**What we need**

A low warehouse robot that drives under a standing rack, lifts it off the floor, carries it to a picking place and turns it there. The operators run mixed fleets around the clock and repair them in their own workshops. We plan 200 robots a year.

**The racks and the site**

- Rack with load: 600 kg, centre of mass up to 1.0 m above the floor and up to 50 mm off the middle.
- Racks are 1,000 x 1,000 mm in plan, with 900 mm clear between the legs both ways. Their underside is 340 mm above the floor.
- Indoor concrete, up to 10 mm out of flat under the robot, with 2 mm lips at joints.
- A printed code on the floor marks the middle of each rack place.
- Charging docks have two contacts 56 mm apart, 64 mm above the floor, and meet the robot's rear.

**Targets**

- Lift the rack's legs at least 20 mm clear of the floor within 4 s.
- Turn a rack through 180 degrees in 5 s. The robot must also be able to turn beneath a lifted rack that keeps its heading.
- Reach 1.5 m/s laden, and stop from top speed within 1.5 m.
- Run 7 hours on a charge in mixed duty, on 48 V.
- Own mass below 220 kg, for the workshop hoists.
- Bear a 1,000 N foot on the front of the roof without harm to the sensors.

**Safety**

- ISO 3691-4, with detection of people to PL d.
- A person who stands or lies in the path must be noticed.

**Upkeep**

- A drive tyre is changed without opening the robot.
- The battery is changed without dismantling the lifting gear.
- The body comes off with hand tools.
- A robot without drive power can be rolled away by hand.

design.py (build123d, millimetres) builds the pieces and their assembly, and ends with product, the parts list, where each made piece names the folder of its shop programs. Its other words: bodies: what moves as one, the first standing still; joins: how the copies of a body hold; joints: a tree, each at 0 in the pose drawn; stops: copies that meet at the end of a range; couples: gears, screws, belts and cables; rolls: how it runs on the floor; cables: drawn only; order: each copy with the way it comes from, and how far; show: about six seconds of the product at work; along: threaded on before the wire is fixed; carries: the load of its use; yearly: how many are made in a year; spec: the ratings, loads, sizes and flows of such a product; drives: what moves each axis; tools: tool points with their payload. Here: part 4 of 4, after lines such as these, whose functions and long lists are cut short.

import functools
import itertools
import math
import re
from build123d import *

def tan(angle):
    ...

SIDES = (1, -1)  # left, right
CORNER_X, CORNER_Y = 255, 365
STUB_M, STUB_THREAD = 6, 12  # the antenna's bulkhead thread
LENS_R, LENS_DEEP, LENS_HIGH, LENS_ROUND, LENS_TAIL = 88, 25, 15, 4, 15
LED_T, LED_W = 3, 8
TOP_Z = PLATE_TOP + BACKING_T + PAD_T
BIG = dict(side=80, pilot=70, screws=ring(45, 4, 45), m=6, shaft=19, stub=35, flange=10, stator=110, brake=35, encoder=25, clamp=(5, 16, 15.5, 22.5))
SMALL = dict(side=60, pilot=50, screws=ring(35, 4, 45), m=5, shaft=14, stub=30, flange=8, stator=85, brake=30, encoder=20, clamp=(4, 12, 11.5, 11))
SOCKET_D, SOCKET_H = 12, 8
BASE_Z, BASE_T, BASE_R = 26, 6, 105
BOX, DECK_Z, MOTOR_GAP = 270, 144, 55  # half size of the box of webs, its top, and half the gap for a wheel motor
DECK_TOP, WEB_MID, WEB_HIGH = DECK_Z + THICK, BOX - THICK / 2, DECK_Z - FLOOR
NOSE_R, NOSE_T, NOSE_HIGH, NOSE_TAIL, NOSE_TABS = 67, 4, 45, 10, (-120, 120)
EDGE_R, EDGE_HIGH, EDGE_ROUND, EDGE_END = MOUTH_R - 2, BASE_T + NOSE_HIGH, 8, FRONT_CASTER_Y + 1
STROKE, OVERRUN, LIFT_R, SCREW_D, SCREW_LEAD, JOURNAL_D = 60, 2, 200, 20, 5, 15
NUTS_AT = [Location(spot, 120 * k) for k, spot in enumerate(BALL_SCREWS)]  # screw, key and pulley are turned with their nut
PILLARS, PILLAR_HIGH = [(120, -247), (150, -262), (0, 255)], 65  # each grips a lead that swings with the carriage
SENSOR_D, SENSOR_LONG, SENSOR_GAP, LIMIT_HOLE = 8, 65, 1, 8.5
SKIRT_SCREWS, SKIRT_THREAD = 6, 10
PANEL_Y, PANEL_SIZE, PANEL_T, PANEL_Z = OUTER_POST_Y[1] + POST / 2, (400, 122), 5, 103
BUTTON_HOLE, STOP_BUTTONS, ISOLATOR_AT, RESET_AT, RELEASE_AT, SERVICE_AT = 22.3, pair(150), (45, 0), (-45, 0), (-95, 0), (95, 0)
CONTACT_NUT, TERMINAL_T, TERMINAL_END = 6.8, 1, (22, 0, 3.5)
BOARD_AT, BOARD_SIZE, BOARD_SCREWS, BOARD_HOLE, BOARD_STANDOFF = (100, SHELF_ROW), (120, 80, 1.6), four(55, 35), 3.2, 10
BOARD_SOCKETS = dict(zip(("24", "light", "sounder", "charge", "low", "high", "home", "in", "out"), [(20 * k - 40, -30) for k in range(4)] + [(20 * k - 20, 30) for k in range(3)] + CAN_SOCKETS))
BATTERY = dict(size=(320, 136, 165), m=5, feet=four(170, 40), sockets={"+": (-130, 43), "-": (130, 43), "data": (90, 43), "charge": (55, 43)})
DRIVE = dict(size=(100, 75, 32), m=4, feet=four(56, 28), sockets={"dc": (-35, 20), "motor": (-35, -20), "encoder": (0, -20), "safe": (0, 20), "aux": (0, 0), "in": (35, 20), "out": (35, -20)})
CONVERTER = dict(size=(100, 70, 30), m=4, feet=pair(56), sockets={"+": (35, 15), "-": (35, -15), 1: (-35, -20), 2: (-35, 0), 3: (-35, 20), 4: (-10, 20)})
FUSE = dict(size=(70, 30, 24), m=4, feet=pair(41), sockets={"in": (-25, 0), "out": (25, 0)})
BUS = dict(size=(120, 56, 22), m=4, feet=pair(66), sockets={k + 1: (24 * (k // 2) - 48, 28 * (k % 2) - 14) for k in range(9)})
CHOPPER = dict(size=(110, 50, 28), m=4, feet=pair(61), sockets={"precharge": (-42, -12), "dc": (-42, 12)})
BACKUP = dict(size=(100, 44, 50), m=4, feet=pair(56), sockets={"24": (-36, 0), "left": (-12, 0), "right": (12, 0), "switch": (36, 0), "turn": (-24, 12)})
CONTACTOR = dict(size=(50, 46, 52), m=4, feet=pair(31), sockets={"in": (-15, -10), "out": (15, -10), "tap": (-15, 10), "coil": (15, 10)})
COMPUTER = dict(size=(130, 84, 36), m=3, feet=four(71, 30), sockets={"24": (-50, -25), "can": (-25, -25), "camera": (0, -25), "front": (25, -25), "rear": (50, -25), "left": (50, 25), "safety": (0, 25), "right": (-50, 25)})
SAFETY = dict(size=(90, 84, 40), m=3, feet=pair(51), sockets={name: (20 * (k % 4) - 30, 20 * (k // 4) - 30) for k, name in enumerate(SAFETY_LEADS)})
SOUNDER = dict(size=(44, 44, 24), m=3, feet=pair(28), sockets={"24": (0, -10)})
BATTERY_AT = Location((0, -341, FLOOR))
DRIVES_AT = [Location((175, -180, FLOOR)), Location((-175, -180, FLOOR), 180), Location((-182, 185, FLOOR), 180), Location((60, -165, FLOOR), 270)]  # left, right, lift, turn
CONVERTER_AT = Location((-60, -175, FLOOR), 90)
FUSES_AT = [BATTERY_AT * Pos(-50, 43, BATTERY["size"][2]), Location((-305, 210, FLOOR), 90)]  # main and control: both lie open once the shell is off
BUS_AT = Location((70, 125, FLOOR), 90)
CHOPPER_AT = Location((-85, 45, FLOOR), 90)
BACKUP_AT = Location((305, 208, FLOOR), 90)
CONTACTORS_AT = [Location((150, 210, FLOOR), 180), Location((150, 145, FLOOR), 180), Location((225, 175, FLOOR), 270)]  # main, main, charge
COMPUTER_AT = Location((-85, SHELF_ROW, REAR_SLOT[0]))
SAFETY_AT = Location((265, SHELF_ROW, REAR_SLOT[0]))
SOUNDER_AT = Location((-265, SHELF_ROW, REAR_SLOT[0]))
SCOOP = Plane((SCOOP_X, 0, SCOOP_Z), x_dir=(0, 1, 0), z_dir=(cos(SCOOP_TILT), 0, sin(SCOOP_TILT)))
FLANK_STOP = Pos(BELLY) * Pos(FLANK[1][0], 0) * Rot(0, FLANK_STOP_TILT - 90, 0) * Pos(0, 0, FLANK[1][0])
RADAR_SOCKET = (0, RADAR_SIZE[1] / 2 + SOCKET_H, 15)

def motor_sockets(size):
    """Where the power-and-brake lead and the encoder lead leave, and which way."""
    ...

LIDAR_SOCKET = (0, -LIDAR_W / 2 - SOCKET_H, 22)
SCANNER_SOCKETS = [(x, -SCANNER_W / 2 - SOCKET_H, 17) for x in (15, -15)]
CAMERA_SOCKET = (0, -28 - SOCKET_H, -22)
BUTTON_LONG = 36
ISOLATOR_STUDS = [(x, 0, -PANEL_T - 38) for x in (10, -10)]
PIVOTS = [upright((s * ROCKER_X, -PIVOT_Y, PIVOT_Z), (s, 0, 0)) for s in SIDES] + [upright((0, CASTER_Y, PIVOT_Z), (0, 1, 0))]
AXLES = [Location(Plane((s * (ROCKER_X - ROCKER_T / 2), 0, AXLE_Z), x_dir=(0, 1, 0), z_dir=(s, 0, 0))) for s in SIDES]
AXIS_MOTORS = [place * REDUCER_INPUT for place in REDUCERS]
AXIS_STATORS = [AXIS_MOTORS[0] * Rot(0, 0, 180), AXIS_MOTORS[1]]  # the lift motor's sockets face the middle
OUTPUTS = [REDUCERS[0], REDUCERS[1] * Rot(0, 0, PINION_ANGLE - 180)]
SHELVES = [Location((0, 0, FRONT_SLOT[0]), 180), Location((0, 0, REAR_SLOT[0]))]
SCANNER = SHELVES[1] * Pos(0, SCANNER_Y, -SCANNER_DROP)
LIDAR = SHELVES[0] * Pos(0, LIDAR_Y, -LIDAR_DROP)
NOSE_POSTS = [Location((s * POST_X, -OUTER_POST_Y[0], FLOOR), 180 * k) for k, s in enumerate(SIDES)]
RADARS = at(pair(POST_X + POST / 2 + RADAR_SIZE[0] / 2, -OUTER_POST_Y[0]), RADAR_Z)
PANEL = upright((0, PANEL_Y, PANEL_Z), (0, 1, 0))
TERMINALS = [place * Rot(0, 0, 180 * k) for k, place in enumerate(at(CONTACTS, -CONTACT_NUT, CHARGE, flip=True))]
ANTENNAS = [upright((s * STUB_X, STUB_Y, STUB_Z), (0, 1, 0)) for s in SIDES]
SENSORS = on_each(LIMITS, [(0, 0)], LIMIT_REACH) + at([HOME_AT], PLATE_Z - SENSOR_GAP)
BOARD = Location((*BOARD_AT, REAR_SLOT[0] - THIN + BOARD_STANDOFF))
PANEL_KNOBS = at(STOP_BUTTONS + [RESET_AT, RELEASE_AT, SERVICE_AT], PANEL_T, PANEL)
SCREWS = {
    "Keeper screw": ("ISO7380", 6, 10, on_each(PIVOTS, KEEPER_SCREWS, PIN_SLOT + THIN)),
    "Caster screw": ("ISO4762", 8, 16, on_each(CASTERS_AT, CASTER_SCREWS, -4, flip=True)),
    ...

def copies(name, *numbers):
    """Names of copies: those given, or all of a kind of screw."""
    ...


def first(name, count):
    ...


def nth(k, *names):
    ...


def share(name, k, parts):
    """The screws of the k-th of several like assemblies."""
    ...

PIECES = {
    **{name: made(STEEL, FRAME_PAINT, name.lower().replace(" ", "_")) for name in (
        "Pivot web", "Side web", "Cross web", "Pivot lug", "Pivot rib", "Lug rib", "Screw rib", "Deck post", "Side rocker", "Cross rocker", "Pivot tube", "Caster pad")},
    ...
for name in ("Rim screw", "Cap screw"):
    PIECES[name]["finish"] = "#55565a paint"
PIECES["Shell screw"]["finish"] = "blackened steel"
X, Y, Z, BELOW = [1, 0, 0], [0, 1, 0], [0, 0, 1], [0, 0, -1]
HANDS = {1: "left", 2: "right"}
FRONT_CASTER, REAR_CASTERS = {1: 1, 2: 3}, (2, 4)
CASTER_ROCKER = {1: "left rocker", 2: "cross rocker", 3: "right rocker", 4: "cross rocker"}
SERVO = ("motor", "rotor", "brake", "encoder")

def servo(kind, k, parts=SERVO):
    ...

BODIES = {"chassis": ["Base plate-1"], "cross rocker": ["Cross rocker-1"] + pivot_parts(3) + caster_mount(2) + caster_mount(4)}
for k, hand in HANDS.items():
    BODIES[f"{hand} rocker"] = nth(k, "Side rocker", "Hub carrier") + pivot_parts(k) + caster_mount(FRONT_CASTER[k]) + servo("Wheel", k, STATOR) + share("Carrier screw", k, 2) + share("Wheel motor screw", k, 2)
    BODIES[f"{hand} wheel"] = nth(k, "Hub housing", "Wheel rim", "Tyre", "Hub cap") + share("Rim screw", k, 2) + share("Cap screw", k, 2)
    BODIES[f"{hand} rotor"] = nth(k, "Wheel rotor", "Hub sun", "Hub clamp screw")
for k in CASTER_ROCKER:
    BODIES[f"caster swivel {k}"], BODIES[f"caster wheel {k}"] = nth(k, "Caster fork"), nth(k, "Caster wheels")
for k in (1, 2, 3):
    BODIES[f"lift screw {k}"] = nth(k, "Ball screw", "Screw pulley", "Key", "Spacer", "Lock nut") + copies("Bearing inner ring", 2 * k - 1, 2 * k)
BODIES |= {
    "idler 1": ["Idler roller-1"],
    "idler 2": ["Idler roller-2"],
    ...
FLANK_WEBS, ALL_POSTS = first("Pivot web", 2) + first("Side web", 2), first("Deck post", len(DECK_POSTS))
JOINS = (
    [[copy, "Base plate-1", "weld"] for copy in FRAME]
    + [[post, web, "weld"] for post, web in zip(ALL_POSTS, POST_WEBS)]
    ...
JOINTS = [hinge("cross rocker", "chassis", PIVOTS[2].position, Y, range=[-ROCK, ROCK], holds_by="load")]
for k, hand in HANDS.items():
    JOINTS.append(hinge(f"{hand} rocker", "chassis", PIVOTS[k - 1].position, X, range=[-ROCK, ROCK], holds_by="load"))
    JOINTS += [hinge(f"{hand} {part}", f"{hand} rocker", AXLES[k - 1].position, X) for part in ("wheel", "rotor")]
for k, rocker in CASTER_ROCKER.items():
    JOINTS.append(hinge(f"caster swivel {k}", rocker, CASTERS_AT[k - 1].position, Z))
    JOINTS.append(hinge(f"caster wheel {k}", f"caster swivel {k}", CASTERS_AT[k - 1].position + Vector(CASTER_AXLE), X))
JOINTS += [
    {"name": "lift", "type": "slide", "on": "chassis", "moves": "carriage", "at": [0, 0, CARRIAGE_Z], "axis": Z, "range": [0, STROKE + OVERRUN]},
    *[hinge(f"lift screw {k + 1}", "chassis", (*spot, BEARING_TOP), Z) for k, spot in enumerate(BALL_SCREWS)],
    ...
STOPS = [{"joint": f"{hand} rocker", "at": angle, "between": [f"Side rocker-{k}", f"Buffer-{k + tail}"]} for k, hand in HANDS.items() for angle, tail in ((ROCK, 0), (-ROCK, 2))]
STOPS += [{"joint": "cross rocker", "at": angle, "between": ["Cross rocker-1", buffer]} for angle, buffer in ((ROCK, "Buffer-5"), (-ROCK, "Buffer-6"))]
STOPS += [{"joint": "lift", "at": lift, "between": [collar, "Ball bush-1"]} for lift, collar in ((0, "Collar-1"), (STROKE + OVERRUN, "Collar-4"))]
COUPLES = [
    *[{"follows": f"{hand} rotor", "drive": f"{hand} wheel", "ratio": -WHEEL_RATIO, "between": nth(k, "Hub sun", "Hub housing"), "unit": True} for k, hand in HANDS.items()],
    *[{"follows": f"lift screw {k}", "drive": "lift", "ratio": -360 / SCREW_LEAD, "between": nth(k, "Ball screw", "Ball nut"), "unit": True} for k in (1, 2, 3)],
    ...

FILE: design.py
# Wheel: 2.39 Nm x 16 x 0.94. Turntable: the drive's current limit, 18 and 35 Nm at the reducer, x 8.5; the brake puts 51 Nm on it in an emergency stop.
# Lift: 1.27 Nm x 12 x 0.85 x 0.85 on a 5 mm lead would give 13.8 kN; the drive's current limit keeps each belt's pull to 240 N, which is 13 kN (115 N with the rack).
# The lift's absolute encoder stops it at 0 and 60, the two sensors confirm down and up, and the collars are the last stop.
DRIVES = [
    *[{"joint": f"{hand} wheel", "by": servo("Wheel", k, SERVO[:2]), "rated": 36, "peak": 108, "speed": 1125, "brake": True} for k, hand in HANDS.items()],
    {"joint": "lift", "by": servo("Axis", 1, SERVO[:2]), "rated": 10000, "peak": 13000, "speed": 20, "brake": True},
    {"joint": "turntable", "by": servo("Axis", 2, SERVO[:2]), "rated": 150, "peak": 300, "speed": 53, "brake": True},
]


# Order of assembly


def put(names, way=Z, travel=60):
    return {"put": [names] if isinstance(names, str) else names, "from": [round(v, 4) for v in way], "travel": travel}


def start(*names):
    return {"put": list(names)}


def group(name, *steps):
    return {"group": name, "steps": list(steps)}


def outward(place):
    return Plane(place).z_dir


def drive_in(name, k=1, parts=1):
    """One step for screws that stand parallel."""
    _, _, length, places = SCREWS[name]
    return put(share(name, k, parts), outward(places[(k - 1) * len(places) // parts]), length + 3)


def bushes(k):
    return [put(f"Pivot bush-{2 * k - 1 + j}", outward(PIVOTS[k - 1]) * s, 25) for j, s in enumerate(SIDES)]


def caster(k):
    return [put(nth(k, "Caster plate", "Caster fork", "Caster wheels"), BELOW, 30), drive_in("Caster screw", k, 4)]


def side_rocker(k):
    out = outward(AXLES[k - 1])
    return group(
        f"{HANDS[k]} drive", start(f"Side rocker-{k}"), put(f"Pivot tube-{k}", out), put(f"Caster pad-{FRONT_CASTER[k]}", BELOW), *bushes(k),
        put(nth(k, "Hub carrier", "Hub sun", "Hub housing"), out, 30), drive_in("Carrier screw", k, 2), put(servo("Wheel", k), -out), drive_in("Wheel motor screw", k, 2), drive_in("Hub clamp screw", k, 2),
        group(f"{HANDS[k]} tyred rim", start(f"Wheel rim-{k}"), {"put": [f"Tyre-{k}"], "in_place": "poured"}),  # injection-moulded onto the primed rim
        put(f"@{HANDS[k]} tyred rim", out, 70), drive_in("Rim screw", k, 2),
        put(f"Hub cap-{k}", out, 20), drive_in("Cap screw", k, 2), *caster(FRONT_CASTER[k]))


def gearmotor(name, k):
    return group(
        f"{name.lower()} gearmotor", start(*[f"{name} reducer{part}-1" for part in ("", " input", " output")]), put(servo("Axis", k), -outward(AXIS_MOTORS[k - 1]), 40),
        drive_in("Axis motor screw", k, 2), drive_in("Input clamp screw", k, 2), put(f"Shaft key-{k}", Plane(OUTPUTS[k - 1]).x_dir, 10))


def nose_post(k):
    return group(f"{HANDS[k]} radar", start(f"Nose post-{k}"), put(f"Safety radar-{k}", Plane(NOSE_POSTS[k - 1]).x_dir, 20), drive_in("Radar screw", k, 2))


# The lift is levelled in two steps. Before the belts go on, each screw is turned until its nut, holes in line with the slots, stands on a gauge 2 above the shoulder;
# the belts take the pulleys at the nearest tooth, 0.08 off at most. Then, with the carriage down on its collars, each nut is turned up in its slots until it bears, and is tightened.
LIFT_STEPS = [
    start("Lift deck-1"), put(first("Deck edging", 4) + first("Deck grommet", 2), Z, 15), put(first("Buffer", 2), BELOW, 20),
    *[step for k in (1, 2, 3) for step in (
        group(f"bearing {k}", start(f"Bearing housing-{k}"), *[put(nth(j, "Bearing inner ring", "Bearing outer ring"), Z, 30) for j in (2 * k - 1, 2 * k)],
              put(f"Bearing cover-{k}"), drive_in("Bearing cover screw", k, 3)), put(f"@bearing {k}", BELOW))],
    drive_in("Housing screw"),
    gearmotor("Lift", 1), put("@lift gearmotor", BELOW), drive_in("Lift reducer screw"), put("Drive pulley-1"), put("Shaft washer-1"), drive_in("Shaft screw", 1, 2),
    *[step for k in (1, 2, 3) for step in (
        group(f"screw {k}", start(*nth(k, "Ball screw", "Ball nut")), put(f"Key-{k}", Plane(NUTS_AT[k - 1]).x_dir, 10), put(f"Screw pulley-{k}", BELOW, 90)), put(f"@screw {k}", Z, 90))],
    put(first("Spacer", 3), BELOW, 25), put(first("Lock nut", 3), BELOW, 20), put(first("Nut spacer", 3), Z, 80),
    {"put": first("Belt", 2), "in_place": "threaded"},  # endless: they are laid slack over the pulleys, with the nuts on their gauges, before the idlers go in
    put("Floor camera-1", BELOW), drive_in("Camera screw"), *[put(nth(k, "Idler stud", "Idler roller")) for k in (1, 2)], drive_in("Idler bolt"),
    group("carriage",
          start("Carriage-1"), put(first("Guide post", 3), BELOW, 20), drive_in("Guide screw"), put(first("Collar", 3), BELOW, 190),
          gearmotor("Turn", 2), put("@turn gearmotor", BELOW), drive_in("Turn reducer screw"), put("Pinion-1"), put("Shaft washer-2"), drive_in("Shaft screw", 2, 2),
          put("Inductive sensor-3", Z, 70), put("Sensor nut-5"), put(first("Dowel", 2), Z, 20), put(["Slewing inner ring-1", "Slewing outer ring-1"]), drive_in("Ring screw")),
    put("@carriage", Z, 250), put(first("Ball bush", 3), BELOW, 170), drive_in("Bush screw"), put(first("Nut washer", 12), Z, 50), drive_in("Nut screw"), put(copies("Collar", 4, 5, 6), BELOW, 20),
    group("limit sensors", start("Limit bracket-1"), put(first("Inductive sensor", 2), Y, 70), put(copies("Sensor nut", 1, 3), Y, 25), put(copies("Sensor nut", 2, 4), [0, -1, 0], 50)),
    put("@limit sensors", BELOW, 100), drive_in("Limit screw"),
    put("Guard skirt-1", Z, 80), *[drive_in("Skirt screw", k + 1, SKIRT_SCREWS) for k in range(SKIRT_SCREWS)], put(first("Cable pillar", 3), Z, 15),
    put(first("Cover post", 8), Z, 150), drive_in("Cover post screw"),
]

# The frame's tops are milled in one plane after welding. The harness is laid and plugged while the frame is still open, before the lift goes in;
# the lift's own eight leads are plugged through the deck's windows, and the shell's three while it hangs over the robot.
ORDER = [
    start("Base plate-1"), put(first("Cross web", 2)), put(FLANK_WEBS), put(first("Pivot lug", 4)), put(first("Pivot rib", 2) + first("Lug rib", 6), Z, 120), put(ALL_POSTS, Z, 120),
    put(first("Screw rib", 3), Z, 120), put(first("Shell lug", 4) + ["Nose guard-1"]),
    put(first("Web edging", 4), Y, 15), put(first("Side edging", 2), X, 15), put(copies("Buffer", 3, 4, 5, 6), Z, 20),
    put(first("Bumper rim", 2)), drive_in("Bumper screw"), put("Safety edge-1", [0, -1, 0], 90),
    side_rocker(1), put("@left drive", Z, 200), side_rocker(2), put("@right drive", Z, 200),
    group("rear axle", start("Cross rocker-1"), put("Pivot tube-3", Y), put(copies("Caster pad", *REAR_CASTERS), BELOW), *bushes(3), *caster(2), *caster(4)), put("@rear axle", Z, 200),
    *[step for k in (1, 2, 3) for step in (put(f"Pivot pin-{k}", outward(PIVOTS[k - 1]), 90), put(f"Keeper-{k}", Z, 20), drive_in("Keeper screw", k, 3))],
    put(first("Servo drive", 4) + first("Contactor", 3) + nth(1, "Converter", "Control fuse", "Distribution block", "Brake chopper", "Release pack"), Z, 120), drive_in("Unit screw"),
    put("Battery-1", Z, 200), drive_in("Battery screw"), put("Main fuse-1"), drive_in("Fuse screw"), put(first("Front post", 2) + first("Rear post", 4), Z, 150),
    *[step for k in HANDS for step in (nose_post(k), put(f"@{HANDS[k]} radar", Z, 200))], drive_in("Post screw"), put("Battery guard-1", [0, -1, 0], 20), drive_in("Battery guard screw"),
    group("panel",
          start("Rear panel-1"), put(first("Stop button", 2) + nth(1, "Reset button", "Release switch", "Service socket"), Y), put("Isolator-1", [0, -1, 0]), put(first("Panel nut", 5), [0, -1, 0]), put("Panel nut-6", Y),
          put("Charge block-1", Y), drive_in("Charge screw"), put(first("Charge contact", 2), Y), put(first("Contact nut", 2), [0, -1, 0]),
          put(first("Ring terminal", 2), [0, -1, 0]), put(copies("Contact nut", 3, 4), [0, -1, 0])),
    put("@panel", Y), drive_in("Panel screw"),
    group("front shelf",
          start("Front shelf-1"), put("Light bar-1"), put(first("Corner lens", 2)), drive_in("Lens screw"), put("LED strip-1"), drive_in("Level screw"),
          put(first("Level nut", 3), BELOW, 25), put(copies("Level nut", 4, 5, 6), BELOW, 25), put("Lidar plate-1", BELOW, 25), put(copies("Level nut", 7, 8, 9), BELOW, 25),
          put("Lidar-1"), drive_in("Lidar screw")),
    put("@front shelf", Z, 100), put(first("Brow prop", 4)), put("Brow plate-1"), drive_in("Brow screw"), put("Cover stop-1", Z, 20),
    group("rear shelf",
          start("Rear shelf-1"), put(first("Standoff", 4), BELOW, 15), put(first("Shelf grommet", 2), Z, 10), put("IO board-1"), drive_in("Board screw"),
          put(nth(1, "Computer", "Safety controller", "Sounder")), drive_in("Shelf unit screw"),
          group("scanner", start("Scanner cradle-1"), put("Laser scanner-1"), drive_in("Scanner screw")), put("@scanner", BELOW, 70), drive_in("Cradle screw")),
    put("@rear shelf", Z, 150), drive_in("Shelf screw"), put("Slot guard-1"), drive_in("Guard screw"),
    group("lift", *LIFT_STEPS), put("@lift", Z, 250), drive_in("Deck screw"), put(first("Eye bolt", 4), Z, 25), put("Top cover-1"), drive_in("Top cover screw"),
    put("Load plate-1"), drive_in("Plate screw"), put(first("Pad magnet", 6), Z, 10),
    group("pad", start("Pad backing-1"), put(first("Pad pin", 4), Z, 15), put("Grip pad-1")), put("@pad"),
    group("body",
          start("Shell-1"), put(first("Rivet nut", 8), BELOW, 20), put(first("Shell rail", 4), BELOW, 20), drive_in("Rail screw"),
          put("Badge-1", SCOOP.z_dir, 20), put(first("Badge washer", 2), -SCOOP.z_dir, 20), drive_in("Badge screw"),
          put(first("Antenna", 2), Y, 20), put(first("Antenna nut", 2), [0, -1, 0], 40), put("Stop button-3", outward(FLANK_STOP)), put("Panel nut-7", -outward(FLANK_STOP))),
    put("@body", Z, 300), drive_in("Shell screw", 1, 2), drive_in("Shell screw", 2, 2),
]

# Harness
BEND = 3.3  # in cable diameters
RED, BLACK, ORANGE, GREEN, GREY, YELLOW, VIOLET = (f"{colour} rubber" for colour in ("#c02020", "black", "#e07818", "#2e8b46", "#8a8a8a", "#e0c020", "#70409a"))


def plug(place, point, way=Z, body="chassis"):
    """A socket: its body, its place and the way that it faces."""
    return body, (place * Pos(*point)).position, (place * Pos(*way)).position - place.position


def socket(unit, place, name):
    return plug(place, (*unit["sockets"][name], unit["size"][2] + SOCKET_H))


def drive(k, name):
    return socket(DRIVE, DRIVES_AT[k], name)


def contactor(k, name):
    return socket(CONTACTOR, CONTACTORS_AT[k], name)


def board(name):
    return plug(BOARD, (*BOARD_SOCKETS[name], BOARD_SIZE[2]))


def panel(spot, depth):
    return plug(PANEL, (*spot, depth), BELOW)


def button(place, side=0):
    return plug(place, (5 * side, 0, -BUTTON_LONG), BELOW)


def motor(k, lead):
    size, place, body = [(BIG, AXLES[0], "left rocker"), (BIG, AXLES[1], "right rocker"), (SMALL, AXIS_STATORS[0], "chassis"), (SMALL, AXIS_STATORS[1], "carriage")][k]
    return plug(place, *motor_sockets(size)[lead], body)


battery, converter, fuse, control_fuse, bus, chopper, backup, computer, safety = (functools.partial(socket, unit, place) for unit, place in (
    (BATTERY, BATTERY_AT), (CONVERTER, CONVERTER_AT), (FUSE, FUSES_AT[0]), (FUSE, FUSES_AT[1]), (BUS, BUS_AT), (CHOPPER, CHOPPER_AT), (BACKUP, BACKUP_AT), (COMPUTER, COMPUTER_AT), (SAFETY, SAFETY_AT)))
isolator = [panel((ISOLATOR_AT[0] + x, ISOLATOR_AT[1] + y), PANEL_T + z) for x, y, z in ISOLATOR_STUDS]
contact = [plug(place, TERMINAL_END, X) for place in TERMINALS]
scanner = [plug(SCANNER, spot, (0, -1, 0)) for spot in SCANNER_SOCKETS]
lidar = plug(LIDAR, LIDAR_SOCKET, (0, -1, 0))
sensor = [plug(place, (0, 0, -SENSOR_LONG), BELOW, body) for place, body in zip(SENSORS, ("chassis", "chassis", "carriage"))]
antenna = [plug(place, (0, 0, -STUB_THREAD), BELOW) for place in ANTENNAS]
camera = plug(Pos(0, 0, DECK_Z), CAMERA_SOCKET, (0, -1, 0))
light = plug(SHELVES[0], (CORNER_X + LENS_R - LENS_DEEP - LED_T / 2, CORNER_Y - LENS_TAIL, LENS_HIGH / 2), (0, -1, 0))
sounder = socket(SOUNDER, SOUNDER_AT, "24")
radar = [plug(place, RADAR_SOCKET, Y) for place in RADARS]
nose_edge = plug(Pos(CORNER_X + NOSE_R + NOSE_T, -EDGE_END, BASE_Z), (5, 0, 35), Y)


def cable(d, finish, start, legs, end, loop=None):
    """Runs from plug to plug in straight legs with round bends ("z110": along z to 110; "z": to the last plug's z; "x80z110": slanting to both).
    loop: the pillar to which the lead swings free from the carriage, and its way through the eye. A rocker's lead hangs free as far as its second bend."""
    body, here, way = start
    through = [(body, here, way)]
    if loop:
        body, here, way = "chassis", Vector(*PILLARS[loop[0]], DECK_TOP + PILLAR_HIGH), Vector(loop[1], 0, 0)
        through.append((body, here, way))
    corners = [here]
    for leg in legs.split():
        corner = dict(zip("xyz", corners[-1]))
        for axis, to in re.findall(r"([xyz])([-\d.]*)", leg):
            corner[axis] = float(to) if to else dict(zip("xyz", end[1]))[axis]
        corners.append(Vector(*corner.values()))
    for before, corner, after in zip(corners, corners[1:], corners[2:]):
        ways = (corner - before).normalized(), (after - corner).normalized()
        for way, sign in zip(ways, (-1, 1)):
            point = corner + way * (sign * BEND * d * tan(ways[0].get_angle(ways[1]) / 2))
            if (point - through[-1][1]).length > 1 and (point - end[1]).length > 1:
                through.append((body, point, way))
        body = "chassis"
    through.append((end[0], end[1], -end[2]))
    return {"d": d, "finish": finish, "through": [[on, [round(v, 1) for v in point], [round(v, 3) for v in way]] for on, point, way in through]}

# Rails: 48 V from the battery (80 A, and 150 A for 10 s) passes a slow 100 A fuse, the isolator and two contactors in series on 16 mm2 cores.
# The block feeds each wheel drive through 40 A on 2 x 6 mm2 (19 A rated, 57 A for 3 s; 117 A in all with the converter), and the lift's and the turntable's drives
# (10 A, 30 A at most) and the brake chopper through 20 A on 2 x 2.5 mm2. The first contactor closes, the chopper's 47 ohm resistor charges the drives, then the second closes.
# The chopper takes the braking energy above 56 V, when the battery is full or cut off. The frame carries no current.
# 24 V, 6 A from the converter, which is fed ahead of the contactors through a 10 A fuse, supplies computer, safety controller, release pack and I/O board;
# the board makes its own 3.3 V. The drives take their 24 V for logic and brake through the yellow leads.
# The charge contacts, on 10 mm2 cores, are dead until the charge contactor closes. The service socket leads straight to the battery's fused charge port, and wakes a flat pack.
# Red leads, and the black returns of battery, converter and charge contact, are single cores; every other lead has feed and return in one sheath.
# Each drive feeds its motor and brake through the orange lead (wheels 4 x 2.5 mm2, lift and turntable 4 x 1.5 mm2, and a brake pair) and reads its encoder through the green one.
# With the drives off, the key switch puts the release pack on the brakes of both wheels and the turntable, so that a dead robot can be pushed and its plate turned home by hand.
# The safety controller reads the three stop buttons, the reset button, the rear scanner, the two radars and the safety edge, and holds both contactors in,
# whose mirror contacts it reads back. Each wheel drive has its own two-channel lead, and the lift's and the turntable's drives share one: it orders a stop on the motors' ramp
# (1.5 m/s2, or 1.2 laden and 0.75 in reverse), and only then are the torque and the contactors cut and the brakes closed. The same leads bring the wheels' safe speed, by which it switches the fields of radars and scanner.
# Under a rack the fields are muted, the robot creeps at 0.1 m/s, and the safety edge stops it.
# The lift moves only while both fields are clear; radars and scanner don't see the flanks, where the raised plate leaves a gap, so racks are set down in an area closed to people.
# At a picking place a light curtain holds lift and turntable still through their shared lead; its signal comes over the computer's Wi-Fi in a safety protocol.
# The I/O board reads the three inductive sensors and switches light strip, sounder and charge contactor.
# The computer reads camera, lidar, scanner, antennas and the safety controller's state, and masters the CAN chain, which ends at the battery's BMS.
# The shell's three leads lie in loose loops, long enough to lift it off before they are unplugged.
# Every lead ends in a keyed plug or a ring terminal, and is tied beside it and along its way; plugs and ties are not drawn
CABLES = [
    cable(8, RED, battery("+"), "z258 x z", fuse("in")),
    cable(8, RED, fuse("out"), "z275 x-140 x-180z235 x-265 y-240 z160 y395 x-95 z x y", isolator[1]),
    cable(8, RED, isolator[0], "y395 z40 x70 y295 y255z80 z125 x130 xy z", contactor(0, "in")),
    cable(8, RED, contactor(0, "out"), "z135 x75 y x z", contactor(1, "in")),
    cable(8, RED, contactor(1, "out"), "z135 y240 x50 y xz100 z", bus(9)),
    cable(8, BLACK, battery("-"), "z232 x170y-334 z y-225 x105 y-40 z130 y85 xy105 y z", bus(7)),
    cable(11, ORANGE, motor(0, 0), "x60 y-200z115 x z", drive(0, "motor")),
    cable(11, ORANGE, motor(1, 0), "x-60 y-160z115 x z", drive(1, "motor")),
    cable(9, ORANGE, motor(2, 0), "x10 y155z40 x-95 y255 z105 xy z", drive(2, "motor")),
    cable(9, ORANGE, motor(3, 0), "x85 z110 xy-200 y z", drive(3, "motor"), loop=(0, -1)),
    cable(4, GREEN, motor(0, 1), "x90 y-100z130 y x z", drive(0, "encoder")),
    cable(4, GREEN, motor(1, 1), "x-95 y-100z130 y-140 x-115y x z", drive(1, "encoder")),
    cable(4, GREEN, motor(2, 1), "x-20 y80z140 x-45 x-135y170 x yz105 z", drive(2, "encoder")),
    cable(4, GREEN, motor(3, 1), "x100 x80y-240 z140 y z100 x z", drive(3, "encoder"), loop=(1, -1)),
    cable(12, BLACK, bus(1), "z130 y-25 xy-80 y z", drive(0, "dc")),
    cable(12, BLACK, bus(2), "z130 y-150 x-90 xy z", drive(1, "dc")),
    cable(9, BLACK, bus(6), "z135 x-55y15 x-105 y125 xy z", drive(2, "dc")),
    cable(9, BLACK, bus(3), "z135 x40y55 y-40 y-60z115 y-90 xy z", drive(3, "dc")),
    cable(9, BLACK, bus(4), "z80 x15z120 y50 x35y30 y-60 x-60 y xz85 z", chopper("dc")),
    cable(4, RED, contactor(1, "tap"), "z115 x120 x95z92 y40 x-15 x-30y25 x-55 xy z", chopper("precharge")),
    cable(6, RED, contact[1], "x175 y240 z115 y x z", contactor(2, "out")),
    cable(6, RED, contactor(2, "in"), "z135 y230 x yz105 z", contactor(0, "tap")),
    cable(6, BLACK, contact[0], "x-70 y415 y390z40 y295 y270z64 y x-30 x-10z85 x z", bus(8)),
    cable(8, BLACK, button(PANEL_KNOBS[4]), "y375 z160 y280 x105 z80 y240z40 y-225 x170 z100 y z245 x z", battery("charge")),
    cable(6, RED, contactor(2, "tap"), "z135 y145 x-100 y x-255 z85 x z", control_fuse("in")),
    cable(4, RED, control_fuse("out"), "z105 y195 x-155 y150 x-140y125z110 y85 x-110z105 y20 xy-15 y z", converter("+")),
    cable(4, BLACK, bus(5), "z x70z85 z120 y x-10 xz85 z", converter("-")),
    cable(5, GREY, converter(1), "z100 y-40 x40 y35 x95 y300 z155 x195 y330z185 z210 yz235 x z", safety("24")),
    cable(4, GREY, converter(2), "z85 x-35z110 y15 x-80z65 y z140 x25 y320 z195 xy z", board("24")),
    cable(4, GREY, converter(3), "z90 x-205 y-175z125 y-50 x-280 z165 y260 yz195 z230 x z", computer("24")),
    cable(4, GREY, converter(4), "z y-155 x-50z120 x80 y35 x95y50 y155 yz105 x z", backup("24")),
    cable(4, GREY, backup("switch"), "z160 y405 x z y", button(PANEL_KNOBS[3])),
    cable(4, GREY, backup("left"), "z105 x255 z50 y115 x105 y x145z90 x z", drive(0, "aux")),
    cable(4, GREY, backup("right"), "z105 y180 x100 z60 y-35 y-55z40 x-130 y-135 z90 xy z", drive(1, "aux")),
    cable(4, GREY, backup("turn"), "z110 x104 z66 y10 x92y-15 y-100 z100 y-130 xy z", drive(3, "aux")),
    cable(6, YELLOW, safety("left"), "z240 y-80 z135 y-40 x215 y x z", drive(0, "safe")),
    cable(6, YELLOW, safety("right"), "z240 y145 z110 x95 y35 x-45 y-170 x-145 xy z", drive(1, "safe")),
    cable(5, YELLOW, safety("axes"), "z245 x190 z160 x-85 y280z135 z95 x-155y210 y190 xy z", drive(2, "safe")),
    cable(5, YELLOW, drive(2, "aux"), "z125 x-100y105 y-70 x50 y-100z95 y-135 xy z", drive(3, "safe")),
    cable(4, YELLOW, safety("a"), "z240 x200 x180y325 z160 xy360 y405 z y", button(PANEL_KNOBS[1], 1)),
    cable(4, YELLOW, button(PANEL_KNOBS[1], -1), "y415 x140z120 x-130 xz y", button(PANEL_KNOBS[0], -1)),
    cable(4, YELLOW, button(PANEL_KNOBS[0], 1), "y405 z155 x-85 y330 x15 z195 x115 x130y z250 x z", safety("b")),
    cable(4, YELLOW, button(FLANK_STOP), "x-316z161.6 z200 y-10 z230 y-255 x-285 y-220 z170 y260 y285z195 z245 x y z", safety("flank")),
    cable(4, YELLOW, button(PANEL_KNOBS[2]), "y405 z160 y350 x20y325 z190 x170 z250 x yz230 z", safety("reset")),
    cable(4, YELLOW, safety("k1"), "z235 y320 x175 z105 y250 y230z125 y x z", contactor(0, "coil")),
    cable(4, YELLOW, safety("k2"), "z240 x285 y z110 x210 y65 x140 y115 xy z", contactor(1, "coil")),
    cable(4, YELLOW, scanner[0], "y310 x185 yz165 z235 x z", safety("rear")),
    cable(3, YELLOW, nose_edge, "y-328 z x285y-280 y-70 y-45z245 y265 xy275 y z", safety("edge")),
    cable(4, YELLOW, radar[0], "y-360 x290y-310z208 y-70 z250 y xz235 z", safety("left radar")),
    cable(4, YELLOW, radar[1], "y-348 z215 x y-65 z250 y z", safety("right radar")),
    cable(4, GREEN, safety("computer"), "z225 y330z240 x185 y290 x y z", computer("safety")),
    cable(4, VIOLET, computer("can"), "z230 x-95y275 x-45 x-35y x z", board("in")),
    cable(4, VIOLET, board("out"), "z200 x120y325 x10 z150 y280 x-95 z95 x-180y195 x y z", drive(2, "in")),
    cable(4, VIOLET, drive(2, "out"), "z95 x-255 x-275y185 z160 y-25 y-50z135 x y z", drive(1, "in")),
    cable(4, VIOLET, drive(1, "out"), "z80 y-170z90 z120 x yz90 z", drive(3, "in")),
    cable(4, VIOLET, drive(3, "out"), "z95 y-170 x175 x185y x z", drive(0, "in")),
    cable(4, VIOLET, drive(0, "out"), "z90 y-255 x165 y-315 z220 x115 xy z", battery("data")),
    cable(4, GREEN, camera, "y-50 x-35 y85 x45z105 y230 x90 z200 y270z235 x-50 xy z", computer("camera")),
    cable(4, GREEN, lidar, "y-330 x-275 y-240 z170 y260 y285z195 z230 x-125 x-100y310 x-80 xy z", computer("front")),
    cable(4, GREEN, scanner[1], "y335 x5y315 z210 yz235 x z", computer("rear")),
    cable(3, BLACK, antenna[0], "y437 z226 x-150 y412 x150 y387 x y z", computer("left")),
    cable(3, BLACK, antenna[1], "y437 z231 x100 y412 x-200 y387 x y z", computer("right")),
    cable(3, GREY, sensor[0], "y100 x15z80 z120 xy165 y250 z190 x65z205 y xz190 z", board("low")),
    cable(3, GREY, sensor[1], "y100 x75 y215 y295z205 y x z", board("high")),
    cable(3, GREY, sensor[2], "x-10 y x z", board("home"), loop=(2, -1)),
    cable(3, GREY, light, "y-225 x-270z175 y275 z225 x z195 yz185 z", board("light")),
    cable(3, GREY, sounder, "z225 x-40 x-20y x z", board("sounder")),
    cable(3, GREY, contactor(2, "coil"), "z110 x275 z160 y315 x180 z190 x150 xy z", board("charge")),
]
PAYLOAD = 600

product = {
    "name": "Warehouse AMR with lifting turntable",
    "yearly": 200,
    "pieces": PIECES,
    "bodies": BODIES,
    "joins": JOINS,
    "joints": JOINTS,
    "stops": STOPS,
    "couples": COUPLES,
    "drives": DRIVES,
    "rolls": {"along": [0, -1, 0], "wheels": [[f"{hand} wheel", f"Tyre-{k}"] for k, hand in HANDS.items()] + [[f"caster wheel {k}", f"Caster wheels-{k}"] for k in CASTER_ROCKER]},
    "tools": [{"on": "Grip pad-1", "at": [0, 0, TOP_Z], "payload_kg": PAYLOAD}],
    "carries": [{"on": ["Grip pad-1"], "newtons": round(PAYLOAD * 9.81)}],
    "cables": CABLES,
    "order": ORDER,
    "show": [
        {"light": True, "seconds": 0.3}, {"move": {"roll": 400}, "seconds": 1.4}, {"move": {"lift": STROKE}, "seconds": 1.2}, {"move": {"turntable": 180}, "seconds": 1.8},
        {"move": {"roll": 0}, "seconds": 1.4}, {"move": {"lift": 0}, "seconds": 1}],
    "spec": {"size": [795, 985, TOP_Z], "grams": 188000, "volts": 48, "run_hours": 7},
}
